We want to add a pneumatic two-jaw gripper to the range, the sort whose jaws swing open on hinges. Buyers are machine builders and line integrators who choose from a catalogue and bolt it to brackets they already own. The jaws have to open to 180 degrees in all, so an arm can drive straight at the part, and the user must be able to set a smaller opening with ordinary hand tools. At 6 bar I need 160 N on each finger, 40 mm from its pivot, with the fingers about parallel, and at least 1.8 Nm on each jaw anywhere in its swing. It should carry a 0.8 kg part by friction. Opening or closing takes 0.2 s at most, one cycle every few seconds, two shifts a day. Supply is 2 to 8 bar and it must stand 10. Indoors, dry, workshop dust, up to 70 °C.

Keep the body within 65 x 50 mm, the height within 145 mm with bare jaws closed, and the mass under 1 kg. Customers' brackets have four M6 screws on a 35 mm square with a 5 mm dowel midway up each side, and may go on either wide face. Some use four M5 on 46 x 26 mm in the base instead. Both air connections are G1/8, on one narrow side. The usual slide-in cylinder switches must be able to report both ends. Fingers are 15 mm wide bars with a round end, held by two M6 screws 12.5 mm apart, and may sit on either face of a jaw.

We'd make about 800 a year and sell it mid-priced. We're a small machine shop working from bar and sheet. There's no money for moulds or casting tools, and assembly is one bench with hand tools and a small press. A customer's fitter should be able to change the piston seal without taking the jaws out.

**Design reasoning**

**Two torques that differ by more than three**

The grip asks for 160 N x 40 mm = 6.4 Nm on each jaw, but only with the fingers about parallel. Elsewhere 1.8 Nm will do. Friction at 0.1 on two fingers holds 2 x 0.1 x 160 = 32 N, against 7.8 N for a 0.8 kg part, so there is a factor of four for acceleration.

Teeth would give the same torque all the way. With a 32 mm cylinder and a 12 mm rod, closing force at 6 bar is π/4 x (32² - 12²) x 0.6 = 415 N, or 207 N per jaw. A rack then needs pinions of 31 mm radius, which puts the pivots over 62 mm apart and the jaws outside the 65 mm. A 40 mm cylinder brings the radius to 19 mm, but sweeps about twice the air per stroke and adds toothed parts to cut.

A toggle matches the need. One piston pulls a crosshead down between the jaws, and a link on each side pushes the jaw's heel outward. As the links straighten, the torque climbs.

**Setting out the toggle**

The pivots lie 21.5 mm each side of the centre line, the crosshead's pins 8 mm each side, and each heel pin 10 mm below its pivot and 2 mm outward. With the jaws fully open, the heel pin comes in to 11.5 mm. A link eye of 4.7 mm radius then clears the rod by 0.8 mm, so the pivots cannot move in much. Their 14 mm thick jaws are flush with a 57 mm body when parallel.

The full stroke is 23.3 mm, of which 20.8 mm swings each jaw through its 90 degrees. Without friction, the 207 N gives at least 2.15 Nm through the swing, 8.3 Nm at 1.35 degrees open and about 12 Nm at parallel. A 25 mm cylinder would give 113 N per jaw and about 1.2 Nm in mid-swing, which is too little. So the bore is 32 mm.

The links are 15.7 mm between centres, 0.2 mm more than parallel jaws need. They come into line 1.15 degrees past parallel, which leaves travel for play and wear.

**One block from base to pivots**

A separate jaw housing screwed to a cylinder would be easier to machine, but adds a joint between the rod's bearing and the jaw pivots. I mill one block of 6061-T6, 57 x 45 x 108 mm, and anodise it. A 32 mm piston cannot pass the 19.5 mm jaw slot, so the cylinder is bored from the base and closed with a plug.

The thinnest long wall is 4.5 mm, behind the switch slots. At 10 bar its hoop stress is about 1 x 16 / 4.5 = 3.6 MPa. Locally, the tap drills of the M6 mounting holes leave 2.3 mm, and the points of the port drills about 1.8 mm round the airways. The plug then pushes 804 N onto a 35 mm circlip. Its groove has 113 mm² of shoulder, so it sees 7 MPa. A circlip needs no screws in a base that already carries the M5 pattern.

**Jaws, links and pins**

At the rated grip each link carries about 0.7 kN: 6.4 Nm over a lever of 9.4 mm. Adding the finger's force, each pivot carries about 840 N. Two PTFE-lined bushes share it, each with about 7 mm of straight bore, at 420 / (6 x 7) = 10 MPa. Their flanges take the side thrust and leave 0.1 mm of end play.

Something hard caught near dead centre can raise the link's force to an estimated 3 kN, still to be tested. The pivot pin would then bend at roughly 530 MPa in the groove for its set screw, so it is hardened 100Cr6. Jaws and links are 16MnCr5, milled from flat bar and case-hardened where pins bear. Aluminium jaws would save mass, but would put these pin loads and often-changed finger screws into soft metal.

Each link is a single 10 mm piece in a forked heel and a forked crosshead, so every link pin is held on both sides. The pins are bought 5 x 18 mm dowels, pressed against shoulders, with 4 mm holes to drive them out.

**Rod, piston and end stops**

Rod and crosshead are one piece of 42CrMo4. The shank is hard-chromed and runs in a bush below its seal. The crosshead is 19.3 mm wide in the 19.5 mm slot, which stops the rod turning.

The piston is aluminium, with a double-acting seal, a split acetal guide ring and a ring magnet. An M6 screw from below clamps it to the rod. Being split, the guide ring takes up its heat growth at 70 °C in its 2 mm gap.

Nitrile rings, 2 mm thick, end both strokes. Opening at 10 bar loads the upper one at 804 N / 285 mm² = 2.8 MPa.

**Setting the opening**

A bridge over the slot carries an M6 set screw and lock nut, and the screw stops the crosshead. The 20 mm screw supplied covers 180 down to 136 degrees. A screw long enough for every setting would need 35 mm, and at 180 degrees it would stand 14 mm above the closed jaws' tips, among the fingers. Instead, stock screws of 25, 30 and 35 mm take the opening on to 81, 34 and 5 degrees.

This stop is metal on metal. An estimated 3 kN blow bends the bridge at 3000 x 28.4 / 4 / 100 mm³ = 213 MPa. In 6061-T6 that would be below the yield of about 275 MPa, but not by much. At every opening such a blow swings the stress by ±107 MPa, more than the ±97 MPa or so that 6061-T6 endures. So the bridge is milled from quenched and tempered 42CrMo4, which yields at about 750 MPa and endures about ±400 MPa, and is about 20 g heavier. The notch of its tapped hole is not in these sums, and has to be worked out before release. The air lines must still be throttled.

**Air and switches**

The G1/8 ports are at heights of 14 and 52.5 mm, each with a 2.5 mm airway. The lower one opens beside the 24 mm rubber ring, so that ring cannot cover it. At 160 mm/s the airway sees 26 m/s. Two T-slots in the opposite side run out through the base, for the switches and their leads. There is no other wiring.

**Made from bar, built from both ends**

At 800 a year everything we make is milled, turned or cut from sheet. Hardening, grinding and plating follow where pieces slide.

Only the rod bush and link pins need the small press; the rest, with the pivot bushes drawn in by a screw, is hand-tool work at one bench. Rod bush, rod seal and pivot bushes go into the body first. Rod, links and jaws are pinned together on the bench and lowered in from the top. The pivot pins slide in through the cheeks, and an M3 set screw locks each to its jaw. The piston goes on from below, then plug and circlip. Cover strips, bridge, stop screw and rating plate finish it.

To change the piston seal, the fitter supports any gripped part, shuts off and vents the supply, lets out by hand the closing air held by a valve that isn't in the model yet, then removes the circlip, draws the plug by its M5 thread and undoes one screw. The rod seal is harder: bridge, strips and pivot pins must come off as well.

**Check against the brief**

- Opening 180 degrees: met. Smaller openings: met by hand tools, but below 136 degrees with another stock screw.
- 160 N at 40 mm: 6.4 Nm needed; 8.3 before friction at 1.35 degrees open and an estimated 6.4 after, so no margin there; to be tested. Fingers must be shaped to meet the part near parallel.
- 1.8 Nm through the swing: 2.15 before friction, an estimated 1.9 after; to be tested.
- 0.8 kg: met if the rated grip is.
- 0.2 s: 23.3 / 160 = 0.15 s, to be tested with throttles set and the valve in line.
- 2 to 8 bar, 10 bar proof: the body's thinnest wall sees about 1 x 16 / 1.8 = 9 MPa, against a yield of about 275 MPa; leakage and motion at 2 bar to be tested, as is the valve's unlocking.
- Two-shift life and 70 °C: to be tested, with the steel bridge and the valve.
- Body 65 x 50: met, 57.4 across the closed heels and 45 from front to back. Height: met, 128 mm.
- Mass: about 0.83 kg estimated, which leaves 0.17 kg for the valve; to be weighed.
- Brackets, ports and fingers: met, with four M6 on 35 mm and two 5 mm dowel holes in each wide face, four M5 on 46 x 26 mm in the base, two G1/8 on one narrow side, and 15 mm channels with M6 holes 12.5 mm apart in both faces of each jaw. The 17 mm high rating plate sits on the port side, between the ports; on the front, a bracket would have to end below it, 64.5 mm up.
- Switches: slots run about 69 mm up and cover both ends, where the magnet's middle is at 27.5 and 50.8 mm, but with a base bracket the switches go in before mounting; signal strength to be tested.
- Seal change: met, with the gripper off any base bracket.
- Mid-priced: not costed; pieces, plating and valve have to be priced first.

Weak spots remain. The toggle holds without air only with its links in line, so a gripped part may drop if pressure fails. Holding it then is a need still missed. A pilot-operated non-return valve with a hand vent must go on the upper port to trap the closing air, at some cost. Which valve, how its pilot line runs from the lower port, and its room below a finger on the open left jaw, whose seat lies 32.5 mm above the port's centre, have to be worked out; how long it holds the part is to be tested. The jaw slot is open to chips and workshop dust; the rod has a wiper, but a cover for the links and pins has still to be worked out. If the lower rubber ring fails, the piston lands on a plug shoulder only 0.2 mm wide, so the plug's 12 mm pilot must be made wider.

The model below still has no valve, and must have one before release.

design.py (build123d, millimetres) builds the pieces and their assembly, and ends with product, the parts list, where each made piece names the folder of its shop programs. Its other words: bodies: what moves as one, the first standing still; joins: how the copies of a body hold; joints: a tree, each at 0 in the pose drawn; after: joints that move first; holds_by: the pair that keeps a setting, or hand, or load; flexible: thin and springy; stops: copies that meet at the end of a range; loops: pins that close a linkage; order: each copy with the way it comes from, and how far; show: about six seconds of the product at work; stands: false if it is held, hung or bolted down; mounted: what a wall, door or bench holds; comes_out: pulls right out; yearly: how many are made in a year; spec: the ratings, loads, sizes and flows of such a product; drives: what moves each axis; tools: tool points with their payload.

FILE: design.py
"""Pneumatic toggle gripper, 32 mm bore: one double-acting piston swings two jaws through 90 degrees each."""
import math

from build123d import *


# Threads: major diameter, pitch, tap drill, diameter of the chamfer at the mouth
M3 = (3, 0.5, 2.5, 3.3)
M5 = (5, 0.8, 4.2, 5.4)
M6 = (6, 1, 5, 6.4)
G18 = (9.728, 0.907, 8.8, 10.4)  # G1/8 to ISO 228
DRILL_POINT = 140
PILOT_PITCHES = 3  # a blind hole is drilled this many pitches deeper than its thread
LEAD = 0.3  # lead-in of holes and spigots

# Body
BODY_W, BODY_D, BODY_H = 57, 45, 108
CORNER = 3  # chamfer of the upright edges, and how far the cheeks lean in
SLOPE_H = 10
SLOT_W, FLOOR_Z = 19.5, 72
MOUNT_PITCH, MOUNT_Z = 35, 35
MOUNT_DEPTH = 9
DOWEL_D, DOWEL_DRILL = 5, 4.8  # H7, for ISO 8734 pins
DOWEL_DEPTH = 8
BASE_PITCH_X, BASE_PITCH_Y, BASE_DEPTH = 46, 26, 9  # M5 holes in the base
PORT_Z = (14, 52.5)  # opens, closes
PORT_DEPTH, PORT_PILOT, AIRWAY_D = 8, 9.6, 2.5
SENSOR_Y, SENSOR_TOP = 4.5, 66  # T-slots for cylinder switches in the plain side, open at the base
SENSOR_MOUTH, SENSOR_W, SENSOR_H, SENSOR_DEPTH = 5, 6.5, 3.2, 8  # so deep that the switches lie near the magnet

# Cylinder
BORE = 32
CHAMBER_Z = 57  # top of the chamber, which the upper bumper meets with the jaws wide open
BORE_LEAD = 0.5  # 30 degree lead-in for the seals
MOUTH_D, MOUTH_DEPTH = 35, 7
CLIP_GROOVE_D, CLIP_GROOVE_W, CLIP_Z = 37, 1.6, 3  # groove to DIN 472
CLIP_T, CLIP_LUG, CLIP_B, CLIP_HOLE, CLIP_GAP = 1.5, 5.4, 3.4, 2.5, 6.8
ROD_D, ROD_HOLE = 12, 12.5
RUN = 0.04  # play of a running or sliding fit
ROD_BUSH_L, BUSH_WALL = 8, 1  # wrapped bushes to ISO 3547, for H7 seats
PIVOT_BUSH_L, FLANGE_D, FLANGE_SEAT_D = 8, 12, 12.4  # the flanges are the jaws' thrust faces
FLANGE_BEND = BUSH_WALL  # 45 degree chamfer of the seat, which clears the bend under a bush's flange
ROD_SEAL_D, SEAL_SEAT_H, SEAL_LEAD = 18, 6, 0.4  # open seat in the slot's floor for the rod's seal and wiper
BEAD_GROOVE_D, BEAD_GROOVE_W, BEAD_TOP = 19.4, 1.5, 4.7  # the seal's bead snaps in here, this high above the seat's floor
WIPER_H = 5.6
SEAL_FREE = 0.25  # a seal's lip stands out by this before fitting
SEAL_Z = FLOOR_Z - SEAL_SEAT_H

# End plug
PLUG_TOP_Z, PLUG_PLAY = 12.5, 0.1
PLUG_BOSS_D, PLUG_BOSS_H, PULLER_DEPTH = 14, 4, 7  # with a blind M5 thread to draw the plug out by
PLUG_PILOT_H = 1.4  # centres the lower bumper, and catches the piston before that is crushed
ORING_ID, ORING_CORD = 28, 2
ORING_GROOVE_D, ORING_GROOVE_W, ORING_Z = 28.8, 2.6, 10
PLUG_Z = CLIP_Z + CLIP_T

# Piston
PISTON_D, PISTON_LAND, PISTON_RIB = 31.5, 1.5, 1.2
PISTON_GROOVE_D, PISTON_GROOVE_W, PISTON_SEAL_W = 24, 3.5, 3.25
MAGNET_D, MAGNET_ID, MAGNET_H = 28, 18, 4
MAGNET_PLAY = 0.2  # for its glue, round the hub and under the washer, so that the screw clamps metal only
GUIDE_GROOVE_D, GUIDE_GROOVE_W, GUIDE_H, GUIDE_SPLIT = 29, 3.6, 3.5, 2  # the split guide ring has a groove of its own
GUIDE_PLAY = 0.2  # the acetal ring still runs free in the bore at 80 C
WASHER_D, WASHER_T = 31, 2
BUMPER_D, BUMPER_ID, BUMPER_T = 24, 11.4, 2  # one at each end of the stroke
PISTON_CBORE_D, PISTON_CBORE_H, PISTON_HOLE = 11, 6.5, 6.6
SOCKET_H = 3.5  # takes the rod's spigot
HUB_ORING_ID, HUB_ORING_CORD = 8, 1  # seals the piston to the spigot
HUB_RECESS_D, HUB_RECESS_H = 10, 1.4  # squeezes that ring by a fifth
PISTON_SCREW_L = 16
GUIDE_Z = PISTON_LAND + PISTON_GROOVE_W + PISTON_RIB
PISTON_RIM = GUIDE_Z + GUIDE_GROOVE_W + PISTON_RIB
HUB_H = MAGNET_H + MAGNET_PLAY
PISTON_H = PISTON_RIM + HUB_H

# Piston rod and crosshead
SPIGOT_D, SPIGOT_L, ROD_THREAD = 8.5, 5, 15
CHROME = 0.015  # the shank is ground under size by its hard chrome
ROD_LEAD, ROD_FILLET = 0.4, 1  # 30 degree lead-in through the wiper; blend under the crosshead
HEAD_D, HEAD_X, HEAD_Y, HEAD_TOP, HEAD_UNDER = 32, 26, 19.3, 5, 5.5
HEAD_PIN_X, HEAD_EDGE = 8, 0.5
WEB_X, WEB_Z, WEB_R = 2.4, 3.5, 16
ANVIL = 4.2  # the web's hardened top, which meets the stop screw
SHANK_D = ROD_D - RUN - 2 * CHROME

# Jaws and links; a jaw's x points outward and its z to its tip, from the pivot
PIVOT_X, PIVOT_Z = 21.5, 89
PIVOT_D, PIVOT_L = 6, 39.6
PIVOT_GROOVE_D, PIVOT_GROOVE_W, PIVOT_GROOVE_R = 5.4, 3, 2  # flat floor for the set screw, and its run-out
SET_SCREW_L = 4
END_PLAY = 0.1  # of a jaw between the flanges of its bushes
JAW_W, JAW_T, JAW_L = 19, 14, 39
JAW_TIP, JAW_EDGE = 0.7, 0.4  # chamfers
CHANNEL_W, CHANNEL_DEPTH, OUTER_CHANNEL_END = 15, 3, 11.5
INNER_CHANNEL_END, CHANNEL_R = 8, 0.5
FINGER_HOLES = (22, 34.5)
HEEL_X, HEEL_Z = 2, -10  # the link's pin
HEEL_KNEE = -2  # where the inner face turns toward the heel
HEEL_R = JAW_T / 2 - HEEL_X
FORK_W, FORK_ROOT = 10.2, -5
FORK_KNEE, FORK_SLOPE = HEEL_X, 15  # the root rises inward and clears the link by 0.3 all through the swing
LINK_T, LINK_R = 10, 4.7
LINK_WAIST = 6
GREASE_D = 2  # a pocket of grease in the unloaded side of each eye
LINK_PIN_D, LINK_PIN_L = 5, 18  # ISO 8734 m6 in seats ground to H5: 0.012 tight at most
PIN_STOP, DRIFT_D = 0.8, 4  # the shoulder that a link pin is pressed against, and the hole to drive it out by
OVERCLOSE = 0.2  # takes up the pins' play and wear: empty jaws close a degree past parallel
LINK_L = PIVOT_X + HEEL_X - HEAD_PIN_X + OVERCLOSE
CLOSED_Z = PIVOT_Z + HEEL_Z  # the links lie in line, and the piston meets the lower bumper
ROD_L = CLOSED_Z - HEAD_UNDER - WASHER_T - PISTON_H - BUMPER_T - PLUG_TOP_Z
FLANGE_Y = (JAW_W + END_PLAY) / 2 + BUSH_WALL  # where a bush's flange seats in its cheek

# Bridge, stop screw, cover strips, rating plate
BRIDGE_W, BRIDGE_L, BRIDGE_H, BRIDGE_EDGE = 12, 39, 11.5, 0.6
BRIDGE_RELIEF, BRIDGE_CORNER = 1.5, 0.8
SEAT_W, SEAT_DEPTH = 12.2, 0.5
BRIDGE_SCREW_Y, BRIDGE_CBORE_D, BRIDGE_CBORE_H = 14.2, 9, 5
BRIDGE_HOLE, BRIDGE_SCREW_L, BRIDGE_THREAD = 5.5, 16, 11
# As drawn the stop screw frees the whole 180 degrees and ends below the jaws' tips. Run down, it narrows the opening to 136 degrees;
# stock screws of 25, 30 and 35 in its place go on to 81, 34 and 5 degrees, and none of them need stand above those tips.
STOP_L, STOP_GAP, STOP_DOWN = 20, 0.5, 4.5  # its length, its gap over the anvil while the bumper works, its travel down
NUT_FLATS, NUT_H, NUT_BEVEL = 10, 5.2, 0.6  # ISO 4032 M6
STRIP_L, STRIP_W, STRIP_SCREW_X = 52, 10, 13.2
STRIP_T, POCKET_PLAY = 2.5, 0.4
STRIP_EDGE = 0.4
STRIP_CSK_D, STRIP_HEAD_D = 6.72, 6  # ISO 10642 M3: the cone, and the head's rim within it
STRIP_HOLE, STRIP_SCREW_L, STRIP_THREAD = 3.4, 8, 6.5
LABEL_W, LABEL_H, LABEL_R, LABEL_T, LABEL_Z = 38, 17, 2, 0.2, sum(PORT_Z) / 2  # blank, midway between the ports
BRIDGE_Z = BODY_H - SEAT_DEPTH
BRIDGE_TOP = BRIDGE_Z + BRIDGE_H

JAW_ANGLE, JAW_SWING = 17, 90
WORKING_BAR, MOST_BAR = 6, 10
GRIP_N, GRIP_ARM, GRIP_SWING = 160, 40, 2.5  # on each finger, this far from its pivot, at 6 bar, in so many degrees before the jaws shut
SWING_NMM = 1800  # on each jaw anywhere in its swing, at 6 bar


def heel_pin(angle):
    """x and z of the right jaw's link pin with the jaw open by this angle."""
    a = math.radians(angle)
    return PIVOT_X + HEEL_X * math.cos(a) + HEEL_Z * math.sin(a), PIVOT_Z - HEEL_X * math.sin(a) + HEEL_Z * math.cos(a)


def shut_angle():
    """The jaws' angle with the links in line."""
    return math.degrees(math.atan2(HEEL_Z, HEEL_X) + math.acos((HEEL_X + OVERCLOSE) / math.hypot(HEEL_X, HEEL_Z)))


def link_angle(angle):
    """Slope of the links with the jaws open by this angle."""
    return math.degrees(math.acos(min(1, (heel_pin(angle)[0] - HEAD_PIN_X) / LINK_L)))


def head_z(angle):
    """Height of the crosshead's pins with the jaws open by this angle."""
    return heel_pin(angle)[1] + LINK_L * math.sin(math.radians(link_angle(angle)))


def point_length(d):
    """Length of a drill's point."""
    return d / 2 / math.tan(math.radians(DRILL_POINT / 2))


def pilot_depth(thread, depth):
    """Depth of the tap drill's full diameter under a blind thread."""
    return depth + PILOT_PITCHES * thread[1]


MOUNT_HOLES = [(x * MOUNT_PITCH / 2, MOUNT_Z + z * MOUNT_PITCH / 2) for x, z in ((-1, -1), (1, -1), (1, 1), (-1, 1))]
DOWEL_HOLES = [(x * MOUNT_PITCH / 2, MOUNT_Z) for x in (-1, 1)]
BASE_HOLES = [(x * BASE_PITCH_X / 2, y * BASE_PITCH_Y / 2) for x, y in ((-1, -1), (1, -1), (1, 1), (-1, 1))]
PIVOTS = [(x * PIVOT_X, PIVOT_Z) for x in (-1, 1)]
STRIP_HOLES = [(x * STRIP_SCREW_X, PIVOT_Z) for x in (-1, 1)]
BRIDGE_HOLES = [(0, y * BRIDGE_SCREW_Y) for y in (-1, 1)]
UP = (Align.CENTER, Align.CENTER, Align.MIN)
DOWN = (Align.CENTER, Align.CENTER, Align.MAX)


def half_section(*points):
    """A closed outline of (radius, z) points, to be revolved about z."""
    with BuildSketch(Plane.XZ) as section:
        with BuildLine():
            Polyline(*points, close=True)
        make_face()
    return section.sketch


def blind_hole(d, depth, drill, drill_depth, mouth):
    """A tapped or reamed hole down from z = 0: chamfer, full size, pilot and drill point."""
    with BuildPart() as hole:
        revolve(half_section((0, 0), (mouth / 2, 0), (d / 2, (d - mouth) / 2), (d / 2, -depth), (drill / 2, -depth),
                             (drill / 2, -drill_depth), (0, -drill_depth - point_length(drill))), Axis.Z)
    return hole.part


def tapped_hole(thread, depth):
    return blind_hole(thread[0], depth, thread[2], pilot_depth(thread, depth), thread[3])


def through_hole(d, length, mouth):
    """A hole along z, centred on the origin and chamfered at both ends."""
    end, edge = length / 2, (mouth - d) / 2
    with BuildPart() as hole:
        revolve(half_section((0, end), (mouth / 2, end), (d / 2, end - edge), (d / 2, edge - end), (mouth / 2, -end), (0, -end)), Axis.Z)
    return hole.part


def pin_seat(width):
    """A link pin's seat across a fork of this width: open toward +y, with a shoulder at its far end."""
    end, r = width / 2, LINK_PIN_D / 2
    with BuildPart() as seat:
        with BuildSketch():
            Polygon((0, -end), (DRIFT_D / 2, -end), (DRIFT_D / 2, PIN_STOP - end), (r, PIN_STOP - end), (r, end - LEAD), (r + LEAD, end), (0, end),
                    align=None)
        revolve(axis=Axis.Y)
    return seat.part


def wide_face(side, depth=0):
    """The body's front (-1) or back (1), looking outward, with its y along the body's z."""
    return Plane((0, side * (BODY_D / 2 - depth), 0), x_dir=(-side, 0, 0), z_dir=(0, side, 0))


def make_body():
    bush_r, lead_h = ROD_D / 2 + BUSH_WALL, BORE_LEAD * math.sqrt(3)
    seal_r, bead_r, bead_z = ROD_SEAL_D / 2, BEAD_GROOVE_D / 2, SEAL_Z + BEAD_TOP
    with BuildPart() as body:
        with BuildSketch() as section:
            Rectangle(BODY_W, BODY_D)
            chamfer(section.vertices(), CORNER)
        extrude(amount=BODY_H)
        # sloping shoulders, jaw slot and the bridge's seat
        with BuildSketch(Plane.YZ):
            Polygon((BODY_D / 2, BODY_H - SLOPE_H), (BODY_D / 2, BODY_H), (BODY_D / 2 - CORNER, BODY_H), align=None)
            mirror(about=Plane.YZ)
            with Locations((0, FLOOR_Z)):
                Rectangle(SLOT_W, BODY_H, align=(Align.CENTER, Align.MIN))
        extrude(amount=BODY_W, both=True, mode=Mode.SUBTRACT)
        with Locations((0, 0, BRIDGE_Z)):
            Box(SEAT_W, BODY_D, SEAT_DEPTH, align=UP, mode=Mode.SUBTRACT)
        with Locations(*[(x, y, BRIDGE_Z) for x, y in BRIDGE_HOLES]):
            add(tapped_hole(M5, BRIDGE_THREAD), mode=Mode.SUBTRACT)
        # circlip groove, plug seat, cylinder, bush seat and the rod seal's seat
        revolve(half_section(
            (0, 0), (MOUTH_D / 2 + LEAD, 0), (MOUTH_D / 2, LEAD), (MOUTH_D / 2, CLIP_Z), (CLIP_GROOVE_D / 2, CLIP_Z),
            (CLIP_GROOVE_D / 2, CLIP_Z + CLIP_GROOVE_W), (MOUTH_D / 2, CLIP_Z + CLIP_GROOVE_W), (MOUTH_D / 2, MOUTH_DEPTH),
            (BORE / 2 + BORE_LEAD, MOUTH_DEPTH), (BORE / 2, MOUTH_DEPTH + lead_h), (BORE / 2, CHAMBER_Z),
            (bush_r + LEAD, CHAMBER_Z), (bush_r, CHAMBER_Z + LEAD), (bush_r, CHAMBER_Z + ROD_BUSH_L), (ROD_HOLE / 2, CHAMBER_Z + ROD_BUSH_L),
            (ROD_HOLE / 2, SEAL_Z), (seal_r, SEAL_Z), (seal_r, bead_z - BEAD_GROOVE_W), (bead_r, bead_z - BEAD_GROOVE_W), (bead_r, bead_z),
            (seal_r, bead_z), (seal_r, FLOOR_Z - SEAL_LEAD * math.sqrt(3)), (seal_r + SEAL_LEAD, FLOOR_Z), (0, FLOOR_Z)), Axis.Z, mode=Mode.SUBTRACT)
        # G1/8 ports, each with an airway to its end of the cylinder
        with Locations(*[Plane((-BODY_W / 2, 0, z), z_dir=(-1, 0, 0)) for z in PORT_Z]):
            add(blind_hole(G18[0], PORT_DEPTH, G18[2], PORT_PILOT, G18[3]), mode=Mode.SUBTRACT)
            Cylinder(AIRWAY_D / 2, (BODY_W - BORE) / 2 + 1, align=DOWN, mode=Mode.SUBTRACT)
        # mounting holes, strip pocket and its screws
        for side in (-1, 1):
            with Locations(wide_face(side)):
                with Locations(*MOUNT_HOLES):
                    add(tapped_hole(M6, MOUNT_DEPTH), mode=Mode.SUBTRACT)
                with Locations(*DOWEL_HOLES):
                    add(blind_hole(DOWEL_D, DOWEL_DEPTH, DOWEL_DRILL, DOWEL_DEPTH + 1, DOWEL_D + LEAD), mode=Mode.SUBTRACT)
            with BuildSketch(wide_face(side)):
                with Locations((0, PIVOT_Z)):
                    SlotOverall(STRIP_L + POCKET_PLAY, STRIP_W + POCKET_PLAY)
            extrude(amount=-STRIP_T, mode=Mode.SUBTRACT)
            with Locations(wide_face(side, STRIP_T)):
                with Locations(*STRIP_HOLES):
                    add(tapped_hole(M3, STRIP_THREAD), mode=Mode.SUBTRACT)
        # seats of the pivot bushes, in line through both cheeks, and spot faces for their flanges inside the slot
        with Locations(Plane.XZ):
            with Locations(*PIVOTS):
                seat = PIVOT_D + 2 * BUSH_WALL
                add(through_hole(seat, BODY_D - 2 * STRIP_T, seat + 2 * LEAD), mode=Mode.SUBTRACT)
                Cylinder(FLANGE_SEAT_D / 2, 2 * FLANGE_Y, mode=Mode.SUBTRACT)
        with Locations(*[Plane((x, side * FLANGE_Y, z), z_dir=(0, side, 0)) for x, z in PIVOTS for side in (-1, 1)]):
            Cone(seat / 2 + FLANGE_BEND, seat / 2, FLANGE_BEND, align=UP, mode=Mode.SUBTRACT)
        # T-slots for cylinder switches
        for width, height in ((SENSOR_MOUTH, SENSOR_DEPTH), (SENSOR_W, SENSOR_H)):
            with BuildSketch(Plane.YZ.offset(BODY_W / 2 - SENSOR_DEPTH)):
                with GridLocations(2 * SENSOR_Y, 0, 2, 1):
                    SlotCenterToCenter(2 * SENSOR_TOP, width, rotation=90)
            extrude(amount=height, mode=Mode.SUBTRACT)
        with Locations(*[Plane((x, y, 0), z_dir=(0, 0, -1)) for x, y in BASE_HOLES]):
            add(tapped_hole(M5, BASE_DEPTH), mode=Mode.SUBTRACT)
    return body.part


def heel_tangent():
    """Where the jaw's sloping inner flank runs into the round of its heel."""
    dx, dz = -JAW_T / 2 - HEEL_X, HEEL_KNEE - HEEL_Z
    a = math.atan2(dz, dx) + math.acos(HEEL_R / math.hypot(dx, dz))
    return HEEL_X + HEEL_R * math.cos(a), HEEL_Z + HEEL_R * math.sin(a)


def fork_root(x):
    """Height of the root of the jaw's fork at this x."""
    return FORK_ROOT + max(0, FORK_KNEE - x) * math.tan(math.radians(FORK_SLOPE))


def make_jaw():
    t = JAW_T / 2
    with BuildPart() as jaw:
        with BuildSketch(Plane.XZ):
            with BuildLine():
                Polyline((t, HEEL_Z), (t, JAW_L - JAW_TIP), (t - JAW_TIP, JAW_L), (JAW_TIP - t, JAW_L), (-t, JAW_L - JAW_TIP),
                         (-t, HEEL_KNEE), heel_tangent())
                ThreePointArc(heel_tangent(), (HEEL_X, HEEL_Z - HEEL_R), (t, HEEL_Z))
            make_face()
        extrude(amount=JAW_W / 2, both=True)
        chamfer([edge for face in jaw.faces().filter_by(Axis.Y) for edge in face.edges()], JAW_EDGE)
        # a channel in each face locates the finger, which two M6 screws hold
        for side, end in ((1, OUTER_CHANNEL_END), (-1, INNER_CHANNEL_END)):
            with BuildSketch(Plane((side * t, 0, JAW_L), x_dir=(0, 0, 1), z_dir=(side, 0, 0))) as channel:
                SlotOverall(2 * (JAW_L - end), CHANNEL_W)
            cutter = extrude(amount=-CHANNEL_DEPTH, mode=Mode.PRIVATE)
            floor = cutter.faces().sort_by(Axis((0, 0, 0), (side, 0, 0)))[0]
            add(cutter.fillet(CHANNEL_R, floor.edges()), mode=Mode.SUBTRACT)
            with BuildSketch(channel.workplanes[0]):
                SlotOverall(2 * (JAW_L - end + LEAD), CHANNEL_W + 2 * LEAD)
            extrude(amount=-LEAD, taper=45, mode=Mode.SUBTRACT)
        with Locations(*[Plane((0, 0, z), z_dir=(1, 0, 0)) for z in FINGER_HOLES]):
            add(through_hole(M6[0], JAW_T - 2 * CHANNEL_DEPTH, M6[3]), mode=Mode.SUBTRACT)
        # fork for the link
        with BuildSketch(Plane.XZ):
            Polygon((JAW_T, FORK_ROOT), (FORK_KNEE, FORK_ROOT), (-JAW_T, fork_root(-JAW_T)), (-JAW_T, -JAW_L), (JAW_T, -JAW_L), align=None)
        extrude(amount=FORK_W / 2, both=True, mode=Mode.SUBTRACT)
        with Locations(Plane.XZ):
            add(through_hole(PIVOT_D, JAW_W, PIVOT_D + 2 * LEAD), mode=Mode.SUBTRACT)
        with Locations((HEEL_X, 0, HEEL_Z)):
            add(pin_seat(JAW_W), mode=Mode.SUBTRACT)
        with Locations(Plane.YZ.offset(t)):
            CounterSinkHole(M3[0] / 2, M3[3] / 2, t, 90)
    return jaw.part


def link_flank():
    """Radius of the link's hollow flank, and x and z of the point where it meets an eye, from the link's middle."""
    radius = ((LINK_L / 2) ** 2 + (LINK_WAIST / 2) ** 2 - LINK_R ** 2) / (2 * LINK_R - LINK_WAIST)
    share = radius / (radius + LINK_R)
    return radius, share * LINK_L / 2, (1 - share) * (radius + LINK_WAIST / 2)


def make_link():
    _, x, z = link_flank()
    with BuildPart() as link:
        with BuildSketch(Plane.XZ):
            with BuildLine():
                for side in (-1, 1):
                    ThreePointArc((-x, side * z), (0, side * LINK_WAIST / 2), (x, side * z))
                    ThreePointArc((side * x, -z), (side * (LINK_L / 2 + LINK_R), 0), (side * x, z))
            make_face()
        extrude(amount=LINK_T / 2, both=True)
        chamfer([edge for face in link.faces().filter_by(Axis.Y) for edge in face.edges()], LEAD)
        with Locations(Plane.XZ):
            with GridLocations(LINK_L, 0, 2, 1):
                add(through_hole(LINK_PIN_D + RUN, LINK_T, LINK_PIN_D + 2 * LEAD), mode=Mode.SUBTRACT)
        with GridLocations(LINK_L, 0, 2, 1):
            Cylinder(GREASE_D / 2, LINK_R, align=UP, mode=Mode.SUBTRACT)
    return link.part


def make_piston_rod():
    """The origin lies between the crosshead's pins."""
    r, spigot, head = SHANK_D / 2, (SPIGOT_D - RUN) / 2, HEAD_D / 2
    step = -HEAD_UNDER - ROD_L
    end = step - SPIGOT_L
    with BuildPart() as rod:
        revolve(half_section(
            (0, end), (spigot - LEAD, end), (spigot, end + LEAD), (spigot, step), (r - ROD_LEAD, step), (r, step + ROD_LEAD * math.sqrt(3)),
            (r, -HEAD_UNDER), (head, -HEAD_UNDER), (head, HEAD_TOP), (0, HEAD_TOP)), Axis.Z)
        fillet(rod.edges().filter_by(GeomType.CIRCLE).group_by(Axis.Z)[-2].sort_by(SortBy.RADIUS)[0], ROD_FILLET)
        # four flats; two of them run between the cheeks and have a lead-in above and below
        with BuildSketch(Plane.YZ) as flats:
            with Locations((0, HEAD_TOP)):
                Rectangle(HEAD_Y, HEAD_TOP + HEAD_UNDER, align=(Align.CENTER, Align.MAX))
            chamfer(flats.vertices(), HEAD_EDGE)
            Rectangle(ROD_D + 3 * ROD_FILLET, -end, align=(Align.CENTER, Align.MAX))
        extrude(amount=HEAD_X / 2, both=True, mode=Mode.INTERSECT)
        # a slot from each side for the links, and a way between them for the stop screw
        with BuildSketch(Plane.XZ):
            with Locations(*[(side * (WEB_X + WEB_R), WEB_Z) for side in (-1, 1)]):
                Circle(WEB_R)
            with Locations((0, ANVIL)):
                Rectangle(HEAD_X, HEAD_TOP, align=(Align.CENTER, Align.MIN))
        extrude(amount=FORK_W / 2, both=True, mode=Mode.SUBTRACT)
        with GridLocations(2 * HEAD_PIN_X, 0, 2, 1):
            add(pin_seat(HEAD_Y), mode=Mode.SUBTRACT)
        with Locations(Plane((0, 0, end), z_dir=(0, 0, -1))):
            add(tapped_hole(M6, ROD_THREAD), mode=Mode.SUBTRACT)
    return rod.part


def make_pivot_pin():
    with BuildPart() as pin:
        Cylinder((PIVOT_D - RUN) / 2, PIVOT_L)
        chamfer(pin.edges().filter_by(GeomType.CIRCLE), LEAD)
        with BuildSketch(Plane.XZ):
            with Locations((PIVOT_GROOVE_D / 2 + PIVOT_GROOVE_R, 0)):
                SlotCenterToCenter(PIVOT_GROOVE_W, 2 * PIVOT_GROOVE_R, rotation=90)
        revolve(axis=Axis.Z, mode=Mode.SUBTRACT)
    return pin.part


def make_piston():
    r, groove, hub, socket = PISTON_D / 2, PISTON_GROOVE_D / 2, (MAGNET_ID - MAGNET_PLAY) / 2, SPIGOT_D / 2
    recess, floor, guide = HUB_RECESS_D / 2, PISTON_H - HUB_RECESS_H, GUIDE_GROOVE_D / 2
    with BuildPart() as piston:
        revolve(half_section(
            (PISTON_CBORE_D / 2, 0), (r - LEAD, 0), (r, LEAD), (r, PISTON_LAND), (groove, PISTON_LAND), (groove, GUIDE_Z - PISTON_RIB),
            (r, GUIDE_Z - PISTON_RIB), (r, GUIDE_Z), (guide, GUIDE_Z), (guide, PISTON_RIM - PISTON_RIB), (r, PISTON_RIM - PISTON_RIB),
            (r, PISTON_RIM - LEAD), (r - LEAD, PISTON_RIM), (hub, PISTON_RIM), (hub, PISTON_H - LEAD),
            (hub - LEAD, PISTON_H), (recess + LEAD, PISTON_H), (recess, PISTON_H - LEAD), (recess, floor), (socket, floor),
            (socket, PISTON_H - SOCKET_H), (PISTON_HOLE / 2, PISTON_H - SOCKET_H), (PISTON_HOLE / 2, PISTON_CBORE_H),
            (PISTON_CBORE_D / 2, PISTON_CBORE_H)), Axis.Z)
    return piston.part


def make_magnet_washer():
    with BuildPart() as washer:
        Cylinder(WASHER_D / 2, WASHER_T, align=UP)
        Hole(SPIGOT_D / 2)
        chamfer(washer.edges().filter_by(GeomType.CIRCLE).group_by(Axis.Z)[-1], LEAD)
    return washer.part


def make_guide_ring():
    with BuildPart() as ring:
        Cylinder((BORE - GUIDE_PLAY) / 2, GUIDE_H, align=UP)
        Hole(GUIDE_GROOVE_D / 2)
        chamfer(ring.edges().filter_by(GeomType.CIRCLE).group_by(Axis.Z)[-1], LEAD)
        Box(BORE, GUIDE_SPLIT, GUIDE_H, align=(Align.MIN, Align.CENTER, Align.MIN), mode=Mode.SUBTRACT)
    return ring.part


def make_bumper():
    with BuildPart() as bumper:
        with BuildSketch():
            Circle(BUMPER_D / 2)
            Circle(BUMPER_ID / 2, mode=Mode.SUBTRACT)
        extrude(amount=BUMPER_T)
    return bumper.part


def make_end_plug():
    """The origin lies on the face that bears on the circlip."""
    flange, r, groove = (MOUTH_D - PLUG_PLAY) / 2, (BORE - PLUG_PLAY) / 2, ORING_GROOVE_D / 2
    step, top, low = MOUTH_DEPTH - PLUG_Z - PLUG_PLAY, PLUG_TOP_Z - PLUG_Z, ORING_Z - PLUG_Z - ORING_GROOVE_W / 2
    boss, pilot = PLUG_BOSS_D / 2, ROD_D / 2
    with BuildPart() as plug:
        revolve(half_section(
            (0, -PLUG_BOSS_H), (boss - LEAD, -PLUG_BOSS_H), (boss, LEAD - PLUG_BOSS_H), (boss, 0), (flange, 0), (flange, step - LEAD),
            (flange - LEAD, step), (r, step), (r, low), (groove, low), (groove, low + ORING_GROOVE_W), (r, low + ORING_GROOVE_W),
            (r, top - LEAD), (r - LEAD, top), (pilot, top), (pilot, top + PLUG_PILOT_H - LEAD), (pilot - LEAD, top + PLUG_PILOT_H),
            (0, top + PLUG_PILOT_H)), Axis.Z)
        with Locations(Plane((0, 0, -PLUG_BOSS_H), z_dir=(0, 0, -1))):
            add(tapped_hole(M5, PULLER_DEPTH), mode=Mode.SUBTRACT)
    return plug.part


def make_bridge():
    with BuildPart() as bridge:
        with BuildSketch():
            RectangleRounded(BRIDGE_W, BRIDGE_L, BRIDGE_CORNER)
        extrude(amount=BRIDGE_H)
        chamfer(bridge.edges().group_by(Axis.Z)[-1], BRIDGE_EDGE)
        Box(BRIDGE_W, SLOT_W, BRIDGE_RELIEF, align=UP, mode=Mode.SUBTRACT)
        with Locations(*[(x, y, BRIDGE_H) for x, y in BRIDGE_HOLES]):
            CounterBoreHole(BRIDGE_HOLE / 2, BRIDGE_CBORE_D / 2, BRIDGE_CBORE_H)
        with Locations((0, 0, (BRIDGE_H + BRIDGE_RELIEF) / 2)):
            add(through_hole(M6[0], BRIDGE_H - BRIDGE_RELIEF, M6[3]), mode=Mode.SUBTRACT)
    return bridge.part


def make_cover_strip():
    with BuildPart() as strip:
        with BuildSketch():
            SlotOverall(STRIP_L, STRIP_W)
        extrude(amount=STRIP_T)
        fillet(strip.edges().group_by(Axis.Z)[-1], STRIP_EDGE)
        with Locations(*[(x, 0, STRIP_T) for x, _ in STRIP_HOLES]):
            CounterSinkHole(STRIP_HOLE / 2, STRIP_CSK_D / 2, counter_sink_angle=90)
    return strip.part


def make_rating_plate():
    with BuildPart() as plate:
        with BuildSketch():
            RectangleRounded(LABEL_W, LABEL_H, LABEL_R)
        extrude(amount=LABEL_T)
    return plate.part


# Bought parts


def hex_socket(across_flats, top):
    """The outline of a key's socket at this height."""
    with BuildSketch(Plane.XY.offset(top)) as socket:
        RegularPolygon(across_flats / 2, 6, major_radius=False)
    return socket.sketch


def make_cap_screw(d, length, head_d, key):
    """ISO 4762."""
    with BuildPart() as screw:
        Cylinder(head_d / 2, d, align=UP)
        Cylinder(d / 2, length, align=DOWN)
        rims = screw.edges().filter_by(GeomType.CIRCLE).sort_by(Axis.Z)
        chamfer([rims[0], rims[-1]], 0.08 * d)
        extrude(hex_socket(key, d), -0.55 * d, mode=Mode.SUBTRACT)
    return screw.part


def make_set_screw(d, length, key):
    """ISO 4026."""
    with BuildPart() as screw:
        Cylinder(d / 2, length, align=DOWN)
        chamfer(screw.edges().filter_by(GeomType.CIRCLE), 0.1 * d)
        extrude(hex_socket(key, 0), -0.55 * d, mode=Mode.SUBTRACT)
    return screw.part


def make_strip_screw():
    """ISO 10642 M3."""
    r, cone, head = M3[0] / 2, STRIP_CSK_D / 2, STRIP_HEAD_D / 2
    with BuildPart() as screw:
        revolve(half_section((0, 0), (head, 0), (head, head - cone), (r, r - cone), (r, LEAD - STRIP_SCREW_L), (r - LEAD, -STRIP_SCREW_L),
                             (0, -STRIP_SCREW_L)), Axis.Z)
        extrude(hex_socket(2, 0), -1.3, mode=Mode.SUBTRACT)
    return screw.part


def make_lock_nut():
    """ISO 4032 M6."""
    r, face, corner = M6[0] / 2, NUT_FLATS / 2 - 0.3, NUT_FLATS / math.sqrt(3) + 0.1
    with BuildPart() as nut:
        with BuildSketch():
            RegularPolygon(NUT_FLATS / 2, 6, major_radius=False)
        extrude(amount=NUT_H)
        revolve(half_section((r, 0), (face, 0), (corner, NUT_BEVEL), (corner, NUT_H - NUT_BEVEL), (face, NUT_H), (r, NUT_H)),
                Axis.Z, mode=Mode.INTERSECT)
    return nut.part


def make_link_pin():
    """ISO 8734, centred on the origin."""
    with BuildPart() as pin:
        Cylinder(LINK_PIN_D / 2, LINK_PIN_L)
        chamfer(pin.edges().filter_by(GeomType.CIRCLE), LEAD)
    return pin.part


def make_rod_bush():
    """A wrapped steel bush lined with PTFE."""
    with BuildPart() as bush:
        Cylinder(ROD_D / 2 + BUSH_WALL, ROD_BUSH_L, align=UP)
        Hole(ROD_D / 2)
        chamfer(bush.edges().filter_by(GeomType.CIRCLE), 0.2 * BUSH_WALL)
    return bush.part


def make_pivot_bush():
    """The same with a flange, whose underside seats at z = 0."""
    with BuildPart() as bush:
        Cylinder(FLANGE_D / 2, BUSH_WALL, align=UP)
        Cylinder(PIVOT_D / 2 + BUSH_WALL, PIVOT_BUSH_L - BUSH_WALL, align=DOWN)
        Hole(PIVOT_D / 2)
        chamfer(bush.edges().filter_by(GeomType.CIRCLE).group_by(Axis.Z)[0], 0.3 * BUSH_WALL)
        fillet(bush.edges().filter_by(GeomType.CIRCLE).group_by(Axis.Z)[-1].sort_by(SortBy.RADIUS)[0], 0.9 * BUSH_WALL)
    return bush.part


def make_magnet():
    with BuildPart() as magnet:
        Cylinder(MAGNET_D / 2, MAGNET_H, align=UP)
        Hole(MAGNET_ID / 2)
    return magnet.part


def make_rod_seal():
    """Seal and wiper in one: two lips toward the pressure at z = 0, a bead that holds it in its seat, and the wiper's lip on top."""
    r, w, h, bead = ROD_D / 2, (ROD_SEAL_D - ROD_D) / 2, BEAD_TOP, (BEAD_GROOVE_D - SEAL_FREE) / 2
    with BuildPart() as seal:
        revolve(half_section(
            (r + 0.7 * w, 0), (r + 0.9 * w, 0), (r + w + SEAL_FREE, 0.15 * h), (r + 0.95 * w, h / 2), (r + w, h - BEAD_GROOVE_W),
            (bead, h - BEAD_GROOVE_W / 2), (bead, h), (r + w / 2, h), (r + 0.15 * w, WIPER_H), (r - SEAL_FREE, WIPER_H), (r + 0.1 * w, 0.9 * h),
            (r + 0.05 * w, h / 2), (r - SEAL_FREE, 0.2 * h), (r + 0.1 * w, 0.05 * h), (r + 0.3 * w, 0.05 * h), (r + w / 2, h / 2)), Axis.Z)
    return seal.part


def make_piston_seal():
    """A double-acting waisted profile seal, with its middle plane at z = 0."""
    inner, outer, w = PISTON_GROOVE_D / 2 - SEAL_FREE, BORE / 2 + SEAL_FREE, PISTON_SEAL_W / 2
    middle = (inner + outer) / 2
    flank = [(inner, 0.4 * w), (inner + w / 2, w), (middle, 0.6 * w), (outer - w / 2, w), (outer, 0.4 * w)]
    with BuildPart() as seal:
        revolve(half_section(*flank, *[(r, -z) for r, z in reversed(flank)]), Axis.Z)
    return seal.part


def make_o_ring(bore, cord):
    with BuildPart() as ring:
        Torus((bore + cord) / 2, cord / 2)
    return ring.part


def make_circlip():
    """DIN 472, sprung into its groove."""
    outer = CLIP_GROOVE_D / 2
    reach, across = outer - CLIP_LUG + CLIP_HOLE, CLIP_GAP / 2 + CLIP_HOLE
    turn = math.asin(across / reach)
    with BuildPart() as ring:
        with BuildSketch() as flat:
            Circle(outer + CLIP_B)
            with Locations((0, -0.2 * CLIP_B)):
                Circle(outer - 0.8 * CLIP_B, mode=Mode.SUBTRACT)
            with Locations(Rot(0, 0, math.degrees(turn))):
                with Locations((-CLIP_GAP / 4, -outer)):
                    Rectangle(2 * CLIP_HOLE + CLIP_GAP / 2, 2 * CLIP_LUG)
            mirror(about=Plane.YZ)
            Circle(outer, mode=Mode.INTERSECT)
            Rectangle(CLIP_GAP, 2 * outer, align=(Align.CENTER, Align.MAX), mode=Mode.SUBTRACT)
            fillet(flat.vertices(), 0.2 * CLIP_B)
            with Locations(*[(side * across, -reach * math.cos(turn)) for side in (-1, 1)]):
                Circle(CLIP_HOLE / 2, mode=Mode.SUBTRACT)
        extrude(amount=CLIP_T)
    return ring.part

HEAD_Z = head_z(JAW_ANGLE)
LINK_ANGLE = link_angle(JAW_ANGLE)
HEEL_AT = heel_pin(JAW_ANGLE)
STEP_Z = HEAD_Z - HEAD_UNDER - ROD_L
PISTON_Z = STEP_Z - WASHER_T - PISTON_H
SHUT, OPEN = CLOSED_Z - HEAD_Z, head_z(JAW_SWING) - HEAD_Z
STOP_TOP = head_z(JAW_SWING) + ANVIL + STOP_GAP + STOP_L
NARROW = OPEN + STOP_GAP - STOP_DOWN  # where the piston stops with the screw run down
TURN_PER_MM = 360 / M6[1]
STOP_TURN = TURN_PER_MM * STOP_DOWN
STOP_OFF, NUT_OFF = TURN_PER_MM * STOP_L, TURN_PER_MM * (STOP_TOP - BRIDGE_TOP + M6[1])  # off their threads

if __name__ == "__main__":
    sides = [Rot(0, 0, 0), Rot(0, 0, 180)]  # right and left, or front and back
    along_y = Rot(90, 0, 0)
    jaws = [side * Pos(PIVOT_X, 0, PIVOT_Z) * Rot(0, JAW_ANGLE, 0) for side in sides]
    head_pins = [side * Pos(HEAD_PIN_X, 0, HEAD_Z) for side in sides]
    pockets = [side * Pos(0, STRIP_T - BODY_D / 2, PIVOT_Z) * along_y for side in sides]
    jaw, link, pivot_pin, link_pin, strip = make_jaw(), make_link(), make_pivot_pin(), make_link_pin(), make_cover_strip()
    pivot_bush, bumper, strip_screw = make_pivot_bush(), make_bumper(), make_strip_screw()
    in_head, in_heel = (Pos(0, PIN_STOP + (LINK_PIN_L - width) / 2, 0) * along_y for width in (HEAD_Y, JAW_W))
    set_screw, bridge_screw = make_set_screw(M3[0], SET_SCREW_L, 1.5), make_cap_screw(M5[0], BRIDGE_SCREW_L, 8.5, 4)
    assembly = Compound(children=[
        Location() * make_body(),  # Body-1
        Pos(0, 0, CHAMBER_Z) * make_rod_bush(),  # Rod bush-1
        Pos(0, 0, SEAL_Z) * make_rod_seal(),  # Rod seal-1
        *[side * Pos(x, FLANGE_Y, z) * along_y * pivot_bush for side in sides for x, z in PIVOTS],  # Pivot bush
        Pos(0, 0, HEAD_Z) * make_piston_rod(),  # Piston rod-1
        *[at * Rot(0, LINK_ANGLE, 0) * Pos(LINK_L / 2, 0, 0) * link for at in head_pins],  # Link
        *[Pos(at.position) * in_head * link_pin for at in head_pins],  # Link pin
        *[at * jaw for at in jaws],  # Jaw
        *[at * Pos(HEEL_X, 0, HEEL_Z) * in_heel * link_pin for at in jaws],  # Link pin
        *[at * along_y * pivot_pin for at in jaws],  # Pivot pin
        *[at * Pos(PIVOT_GROOVE_D / 2 + SET_SCREW_L, 0, 0) * Rot(0, 90, 0) * set_screw for at in jaws],  # Set screw
        *[Pos(0, 0, z) * bumper for z in (STEP_Z, PLUG_TOP_Z)],  # Bumper
        Pos(0, 0, STEP_Z - WASHER_T) * make_magnet_washer(),  # Magnet washer-1
        Pos(0, 0, PISTON_Z + PISTON_RIM) * make_magnet(),  # Magnet-1
        Pos(0, 0, PISTON_Z + GUIDE_Z) * make_guide_ring(),  # Guide ring-1
        Pos(0, 0, PISTON_Z) * make_piston(),  # Piston-1
        Pos(0, 0, PISTON_Z + PISTON_LAND + PISTON_GROOVE_W / 2) * make_piston_seal(),  # Piston seal-1
        Pos(0, 0, PISTON_Z + PISTON_H - HUB_RECESS_H / 2) * make_o_ring(HUB_ORING_ID, HUB_ORING_CORD),  # Hub O-ring-1
        Pos(0, 0, PISTON_Z + PISTON_CBORE_H) * Rot(180, 0, 0) * make_cap_screw(M6[0], PISTON_SCREW_L, 10, 5),  # Piston screw-1
        Pos(0, 0, PLUG_Z) * make_end_plug(),  # End plug-1
        Pos(0, 0, ORING_Z) * make_o_ring(ORING_ID, ORING_CORD),  # Plug O-ring-1
        Pos(0, 0, CLIP_Z) * make_circlip(),  # Circlip-1
        *[at * strip for at in pockets],  # Cover strip
        *[at * Pos(x, 0, STRIP_T) * strip_screw for at in pockets for x, _ in STRIP_HOLES],  # Strip screw
        Pos(0, 0, BRIDGE_Z) * make_bridge(),  # Bridge-1
        *[Pos(x, y, BRIDGE_TOP - BRIDGE_CBORE_H) * bridge_screw for x, y in BRIDGE_HOLES],  # Bridge screw
        Pos(0, 0, STOP_TOP) * make_set_screw(M6[0], STOP_L, 3),  # Stop screw-1
        Pos(0, 0, BRIDGE_TOP) * make_lock_nut(),  # Lock nut-1
        Pos(-BODY_W / 2, 0, LABEL_Z) * Rot(0, 0, -90) * along_y * make_rating_plate(),  # Rating plate-1
    ])

ALUMINIUM, CASE_STEEL = "aluminium 6061-T6", "case-hardening steel 16MnCr5"
CLEAR_ANODISED = "#e6e6e8 anodised"
BUSH_STRIP = "mild steel strip with sintered bronze and PTFE lining"
CLOSING_N, PEAK_N = (round(math.pi / 4 * (BORE ** 2 - ROD_D ** 2) * bar / 10) for bar in (WORKING_BAR, MOST_BAR))
JAW_COS, JAW_SIN = math.cos(math.radians(JAW_ANGLE)), math.sin(math.radians(JAW_ANGLE))
FINGER_AT = [PIVOT_X + GRIP_ARM * JAW_SIN, 0, PIVOT_Z + GRIP_ARM * JAW_COS]
JAW_RANGE = [shut_angle() - JAW_ANGLE, JAW_SWING - JAW_ANGLE]
PAST_CENTRE = math.degrees(math.asin((heel_pin(shut_angle())[1] - CLOSED_Z) / LINK_L))
LINK_RANGE = [-PAST_CENTRE - LINK_ANGLE, link_angle(JAW_SWING) - LINK_ANGLE]
FROM_TOP, FROM_BASE, FROM_FRONT, FROM_BACK = [0, 0, 1], [0, 0, -1], [0, -1, 0], [0, 1, 0]

product = {
    "name": "Pneumatic toggle gripper, 32 mm bore, opening adjustable to 180 degrees",
    "yearly": 800,
    "pieces": {
        "Body": {"folder": "body", "material": ALUMINIUM, "finish": "black anodised"},
        "Jaw": {"folder": "jaw", "material": CASE_STEEL, "finish": "nickel steel"},
        "Link": {"folder": "link", "material": CASE_STEEL, "finish": "nickel steel"},
        "Piston rod": {"folder": "piston_rod", "material": "alloy steel 42CrMo4", "finish": "chrome"},
        "Pivot pin": {"folder": "pivot_pin", "material": "bearing steel 100Cr6", "finish": "ground steel"},
        "Piston": {"folder": "piston", "material": ALUMINIUM, "finish": "aluminium"},
        "Magnet washer": {"folder": "magnet_washer", "material": ALUMINIUM, "finish": "aluminium"},
        "Guide ring": {"folder": "guide_ring", "material": "acetal (POM)", "finish": "white plastic", "flexible": True},
        "Bumper": {"folder": "bumper", "material": "rubber NBR", "finish": "black rubber"},
        "End plug": {"folder": "end_plug", "material": ALUMINIUM, "finish": CLEAR_ANODISED},
        "Bridge": {"folder": "bridge", "material": "alloy steel 42CrMo4+QT", "finish": "blackened steel",
                   "threads": [{"male": False, "d": M6[0], "pitch": M6[1], "from": [0, 0, BRIDGE_H], "to": [0, 0, BRIDGE_RELIEF]}]},
        "Cover strip": {"folder": "cover_strip", "material": "stainless steel 304", "finish": "stainless steel"},
        "Rating plate": {"folder": "rating_plate", "material": "PET", "finish": "white plastic"},
        "Rod bush": {"bought": "wrapped composite bush 12 x 14 x 8", "material": BUSH_STRIP, "finish": "tin-plated steel", "grams": 2.45},
        "Pivot bush": {"bought": "flanged composite bush 6 x 8 x 8, flange 12", "material": BUSH_STRIP, "finish": "tin-plated steel", "grams": 1.79},
        "Link pin": {"bought": "hardened dowel pin 5 m6 x 18, steel, ISO 8734", "material": "hardened steel, 60 HRC", "finish": "ground steel", "grams": 2.75},
        "Rod seal": {"bought": "pneumatic rod seal with wiper 12 x 18 x 5.6, self-retaining, polyurethane u-cup, 16 bar", "material": "polyurethane rubber",
                     "finish": "black rubber", "grams": 0.8},
        "Piston seal": {"bought": "pneumatic piston seal 32 x 24 x 3.25, double-acting, NBR, 12 bar", "material": "rubber NBR", "finish": "black rubber", "grams": 1.2},
        "Plug O-ring": {"bought": "ORING 28x2", "material": "rubber NBR"},
        "Hub O-ring": {"bought": "ORING 8x1", "material": "rubber NBR"},
        "Magnet": {"bought": "ring magnet 28 x 18 x 4, magnetised along, bonded ferrite", "material": "bonded ferrite", "finish": "dark brown plastic", "grams": 5.3},
        "Circlip": {"bought": "bore circlip DIN 472 35 x 1.5, groove 37 x 1.6", "material": "spring steel", "finish": "blackened spring steel", "grams": 3.28,
                    "flexible": True},
        "Piston screw": {"bought": "ISO4762 M6x16", "finish": "zinc steel"},
        "Bridge screw": {"bought": "ISO4762 M5x16", "finish": "zinc steel"},
        "Strip screw": {"bought": "ISO10642 M3x8", "finish": "zinc steel"},
        "Set screw": {"bought": "ISO4026 M3x4", "finish": "blackened steel"},
        "Stop screw": {"bought": "ISO4026 M6x20", "finish": "blackened steel"},
        "Lock nut": {"bought": "ISO4032 M6", "finish": "zinc steel"},
    },
    "bodies": {
        "body": ["Body-1"],
        "piston": ["Piston rod-1", "Link pin-1", "Link pin-2", "Bumper-1", "Magnet washer-1", "Magnet-1", "Guide ring-1", "Piston-1",
                   "Piston seal-1", "Hub O-ring-1", "Piston screw-1"],
        "right link": ["Link-1"],
        "left link": ["Link-2"],
        "right jaw": ["Jaw-1", "Link pin-3", "Pivot pin-1", "Set screw-1"],
        "left jaw": ["Jaw-2", "Link pin-4", "Pivot pin-2", "Set screw-2"],
        "stop screw": ["Stop screw-1"],
        "nut": ["Lock nut-1"],
    },
    "joins": [
        # the bushes are sold about 0.05 over their seats, and are drawn as fitted
        ["Rod bush-1", "Body-1", "press"],
        *[[f"Pivot bush-{n}", "Body-1", "press"] for n in (1, 2, 3, 4)],
        # each link pin also lies between its shoulder and a cheek over the whole stroke
        ["Link pin-1", "Piston rod-1", "press"], ["Link pin-2", "Piston rod-1", "press"],
        ["Link pin-3", "Jaw-1", "press"], ["Link pin-4", "Jaw-2", "press"],
        ["Bumper-1", "Piston rod-1", "press"],  # stretched over the rod
        ["Bumper-2", "End plug-1", "glue"], ["Magnet-1", "Piston-1", "glue"], ["Rating plate-1", "Body-1", "glue"],
        # medium-strength thread locker, which a key undoes; 4 Nm on the M5 and M6, 0.5 Nm on the M3
        ["Piston screw-1", "Piston rod-1", "glue"],
        *[[f"Set screw-{n}", f"Jaw-{n}", "glue"] for n in (1, 2)],
        *[[f"Bridge screw-{n}", "Body-1", "glue"] for n in (1, 2)],
        *[[f"Strip screw-{n}", "Body-1", "glue"] for n in (1, 2, 3, 4)],
    ],
    "joints": [
        {"name": "piston", "type": "slide", "on": "body", "moves": "piston", "at": [0, 0, CHAMBER_Z + ROD_BUSH_L / 2], "axis": [0, 0, 1],
         "range": [SHUT, OPEN]},
        {"name": "right jaw", "type": "hinge", "on": "body", "moves": "right jaw", "at": [PIVOT_X, 0, PIVOT_Z], "axis": [0, 1, 0],
         "range": JAW_RANGE},
        {"name": "left jaw", "type": "hinge", "on": "body", "moves": "left jaw", "at": [-PIVOT_X, 0, PIVOT_Z], "axis": [0, -1, 0],
         "range": JAW_RANGE},
        {"name": "right link", "type": "hinge", "on": "piston", "moves": "right link", "at": [HEAD_PIN_X, 0, HEAD_Z], "axis": [0, 1, 0],
         "range": LINK_RANGE},
        {"name": "left link", "type": "hinge", "on": "piston", "moves": "left link", "at": [-HEAD_PIN_X, 0, HEAD_Z], "axis": [0, -1, 0],
         "range": LINK_RANGE},
        {"name": "opening stop", "type": "screw", "on": "body", "moves": "stop screw", "at": [0, 0, BRIDGE_Z + BRIDGE_H / 2], "axis": [0, 0, 1],
         "pitch": M6[1], "range": [-STOP_TURN, STOP_OFF], "after": {"lock nut": STOP_TURN}, "comes_out": True, "holds_by": ["Lock nut-1", "Bridge-1"]},
        {"name": "lock nut", "type": "screw", "on": "stop screw", "moves": "nut", "at": [0, 0, BRIDGE_TOP], "axis": [0, 0, 1],
         "pitch": M6[1], "range": [0, NUT_OFF], "comes_out": True},
    ],
    "loops": [
        {"between": ["right link", "right jaw"], "at": [HEEL_AT[0], 0, HEEL_AT[1]], "axis": [0, 1, 0]},
        {"between": ["left link", "left jaw"], "at": [-HEEL_AT[0], 0, HEEL_AT[1]], "axis": [0, 1, 0]},
    ],
    "stops": [
        {"joint": "piston", "at": SHUT, "between": ["Piston-1", "Bumper-2"]},
        {"joint": "piston", "at": OPEN, "between": ["Bumper-1", "Body-1"]},  # or sooner, with the anvil on the stop screw, if that is run down
    ],
    # Supply: air at 2 to 8 bar from the host's 5/2 valve. The lower port opens the jaws, the upper one closes them.
    # There is no rail, board or cable; the host's cylinder switches slide into the T-slots from the base and sense the piston's magnet.
    # The forces are those of closing, at 6 and 10 bar; opening, without the rod's area, gives a sixth more.
    # The toggle is no brake: it holds without air only while the links lie in line.
    "drives": [{"joint": "piston", "by": ["Body-1", "Piston-1"], "rated": CLOSING_N, "peak": PEAK_N, "speed": 160, "brake": False}],
    "tools": [{"on": "Jaw-1", "at": FINGER_AT, "payload_kg": 0.8}],  # held by friction between the fingers of both jaws
    # The links' eyes and pockets are packed with lithium grease with MoS2, NLGI 2; bore, rod and seals get a film of pneumatic grease.
    "order": [
        {"put": ["Body-1"]},
        {"put": ["Rod bush-1"], "from": FROM_BASE, "travel": 70},
        {"put": ["Rod seal-1"], "from": FROM_TOP, "travel": 50},
        # each pivot bush is brought into the slot and drawn into its cheek, up to its flange
        *[{"put": [f"Pivot bush-{n}"], "path": [[0, y * (PIVOT_BUSH_L + 1), 0], [x * 20, 0, 0]]}
          for n, (x, y) in enumerate(((-1, -1), (1, -1), (1, 1), (-1, 1)), 1)],
        {"group": "linkage", "steps": [
            {"put": ["Piston rod-1"]},
            {"put": ["Link-1"], "from": [1, 0, 0], "travel": 20},
            {"put": ["Link-2"], "from": [-1, 0, 0], "travel": 20},
            {"put": ["Link pin-1", "Link pin-2"], "from": FROM_BACK, "travel": 25},
            {"put": ["Jaw-1"], "from": [1, 0, 1], "travel": 25},
            {"put": ["Jaw-2"], "from": [-1, 0, 1], "travel": 25},
            {"put": ["Link pin-3"], "from": FROM_BACK, "travel": 25},
            {"put": ["Link pin-4"], "from": FROM_FRONT, "travel": 25}]},
        {"put": ["@linkage"], "from": FROM_TOP, "travel": 85},
        {"put": ["Pivot pin-1", "Pivot pin-2"], "from": FROM_FRONT, "travel": 50},
        {"put": ["Set screw-1"], "from": [JAW_COS, 0, -JAW_SIN], "travel": 12},
        {"put": ["Set screw-2"], "from": [-JAW_COS, 0, -JAW_SIN], "travel": 12},
        {"put": ["Bumper-1"], "from": FROM_BASE, "travel": 45},
        {"group": "piston", "steps": [
            {"put": ["Piston-1"]},
            {"put": ["Piston seal-1"], "from": FROM_BASE, "travel": 12},
            {"put": ["Hub O-ring-1"], "from": FROM_TOP, "travel": 12},
            {"put": ["Guide ring-1"], "from": FROM_TOP, "travel": 12},
            {"put": ["Magnet-1"], "from": FROM_TOP, "travel": 12},
            {"put": ["Magnet washer-1"], "from": FROM_TOP, "travel": 12}]},
        {"put": ["@piston"], "from": FROM_BASE, "travel": 45},
        {"put": ["Piston screw-1"], "from": FROM_BASE, "travel": 50},
        {"group": "plug", "steps": [
            {"put": ["End plug-1"]},
            {"put": ["Plug O-ring-1"], "from": FROM_TOP, "travel": 10},
            {"put": ["Bumper-2"], "from": FROM_TOP, "travel": 10}]},
        {"put": ["@plug"], "from": FROM_BASE, "travel": 20},
        {"put": ["Circlip-1"], "from": FROM_BASE, "travel": 12},
        {"put": ["Cover strip-1"], "from": FROM_FRONT, "travel": 12},
        {"put": ["Strip screw-1", "Strip screw-2"], "from": FROM_FRONT, "travel": 15},
        {"put": ["Cover strip-2"], "from": FROM_BACK, "travel": 12},
        {"put": ["Strip screw-3", "Strip screw-4"], "from": FROM_BACK, "travel": 15},
        {"put": ["Bridge-1"], "from": FROM_TOP, "travel": 30},
        {"put": ["Bridge screw-1", "Bridge screw-2"], "from": FROM_TOP, "travel": 35},
        {"put": ["Stop screw-1"], "from": FROM_TOP, "travel": 30},
        {"put": ["Lock nut-1"], "from": FROM_TOP, "travel": 15},
        {"put": ["Rating plate-1"], "from": [-1, 0, 0], "travel": 10},
    ],
    "show": [
        {"move": {"piston": OPEN}, "seconds": 0.8},
        {"move": {"piston": SHUT}, "seconds": 1.2},
        {"move": {"lock nut": STOP_TURN}, "seconds": 0.4},
        {"move": {"opening stop": -STOP_TURN}, "seconds": 0.4},
        {"move": {"piston": NARROW}, "seconds": 0.8},
        {"move": {"piston": SHUT}, "seconds": 0.8},
        {"move": {"opening stop": 0}, "seconds": 0.4},
        {"move": {"lock nut": 0}, "seconds": 0.4},
        {"move": {"piston": OPEN}, "seconds": 0.8},
        {"move": {"piston": 0}, "seconds": 0.6},
    ],
    "stands": False,
    "mounted": ["Body-1"],
    "spec": {
        "grams": 830,
        "mates": [["Body-1", "G1/8"], ["Body-1", "M6"], ["Body-1", f"holes {MOUNT_PITCH}"], ["Jaw-1", "M6"], ["Jaw-2", "M6"]],
        # each jaw has half of the piston's force: a little torque all through its swing, and the rated grip as the toggle straightens
        "work": [{"drive": "piston", "by": "fluid", "out": jaw, "travel": travel, "newtons": torque, "rated": CLOSING_N / 2}
                 for jaw in ("right jaw", "left jaw") for travel, torque in ((JAW_SWING, SWING_NMM), (GRIP_SWING, GRIP_N * GRIP_ARM))],
        "loads": [{"in": "Body-1", "bar": MOST_BAR},
                  *[{"joint": jaw, "newton_metres": GRIP_N * GRIP_ARM / 1000} for jaw in ("right jaw", "left jaw")]],
        "flows": [{"of": "air", "bar": MOST_BAR, "in": [1 - BODY_W / 2, 0, port], "out": [-(BORE + BUMPER_D) / 4, 0, port], "bore": AIRWAY_D}
                  for port in PORT_Z],
    },
}
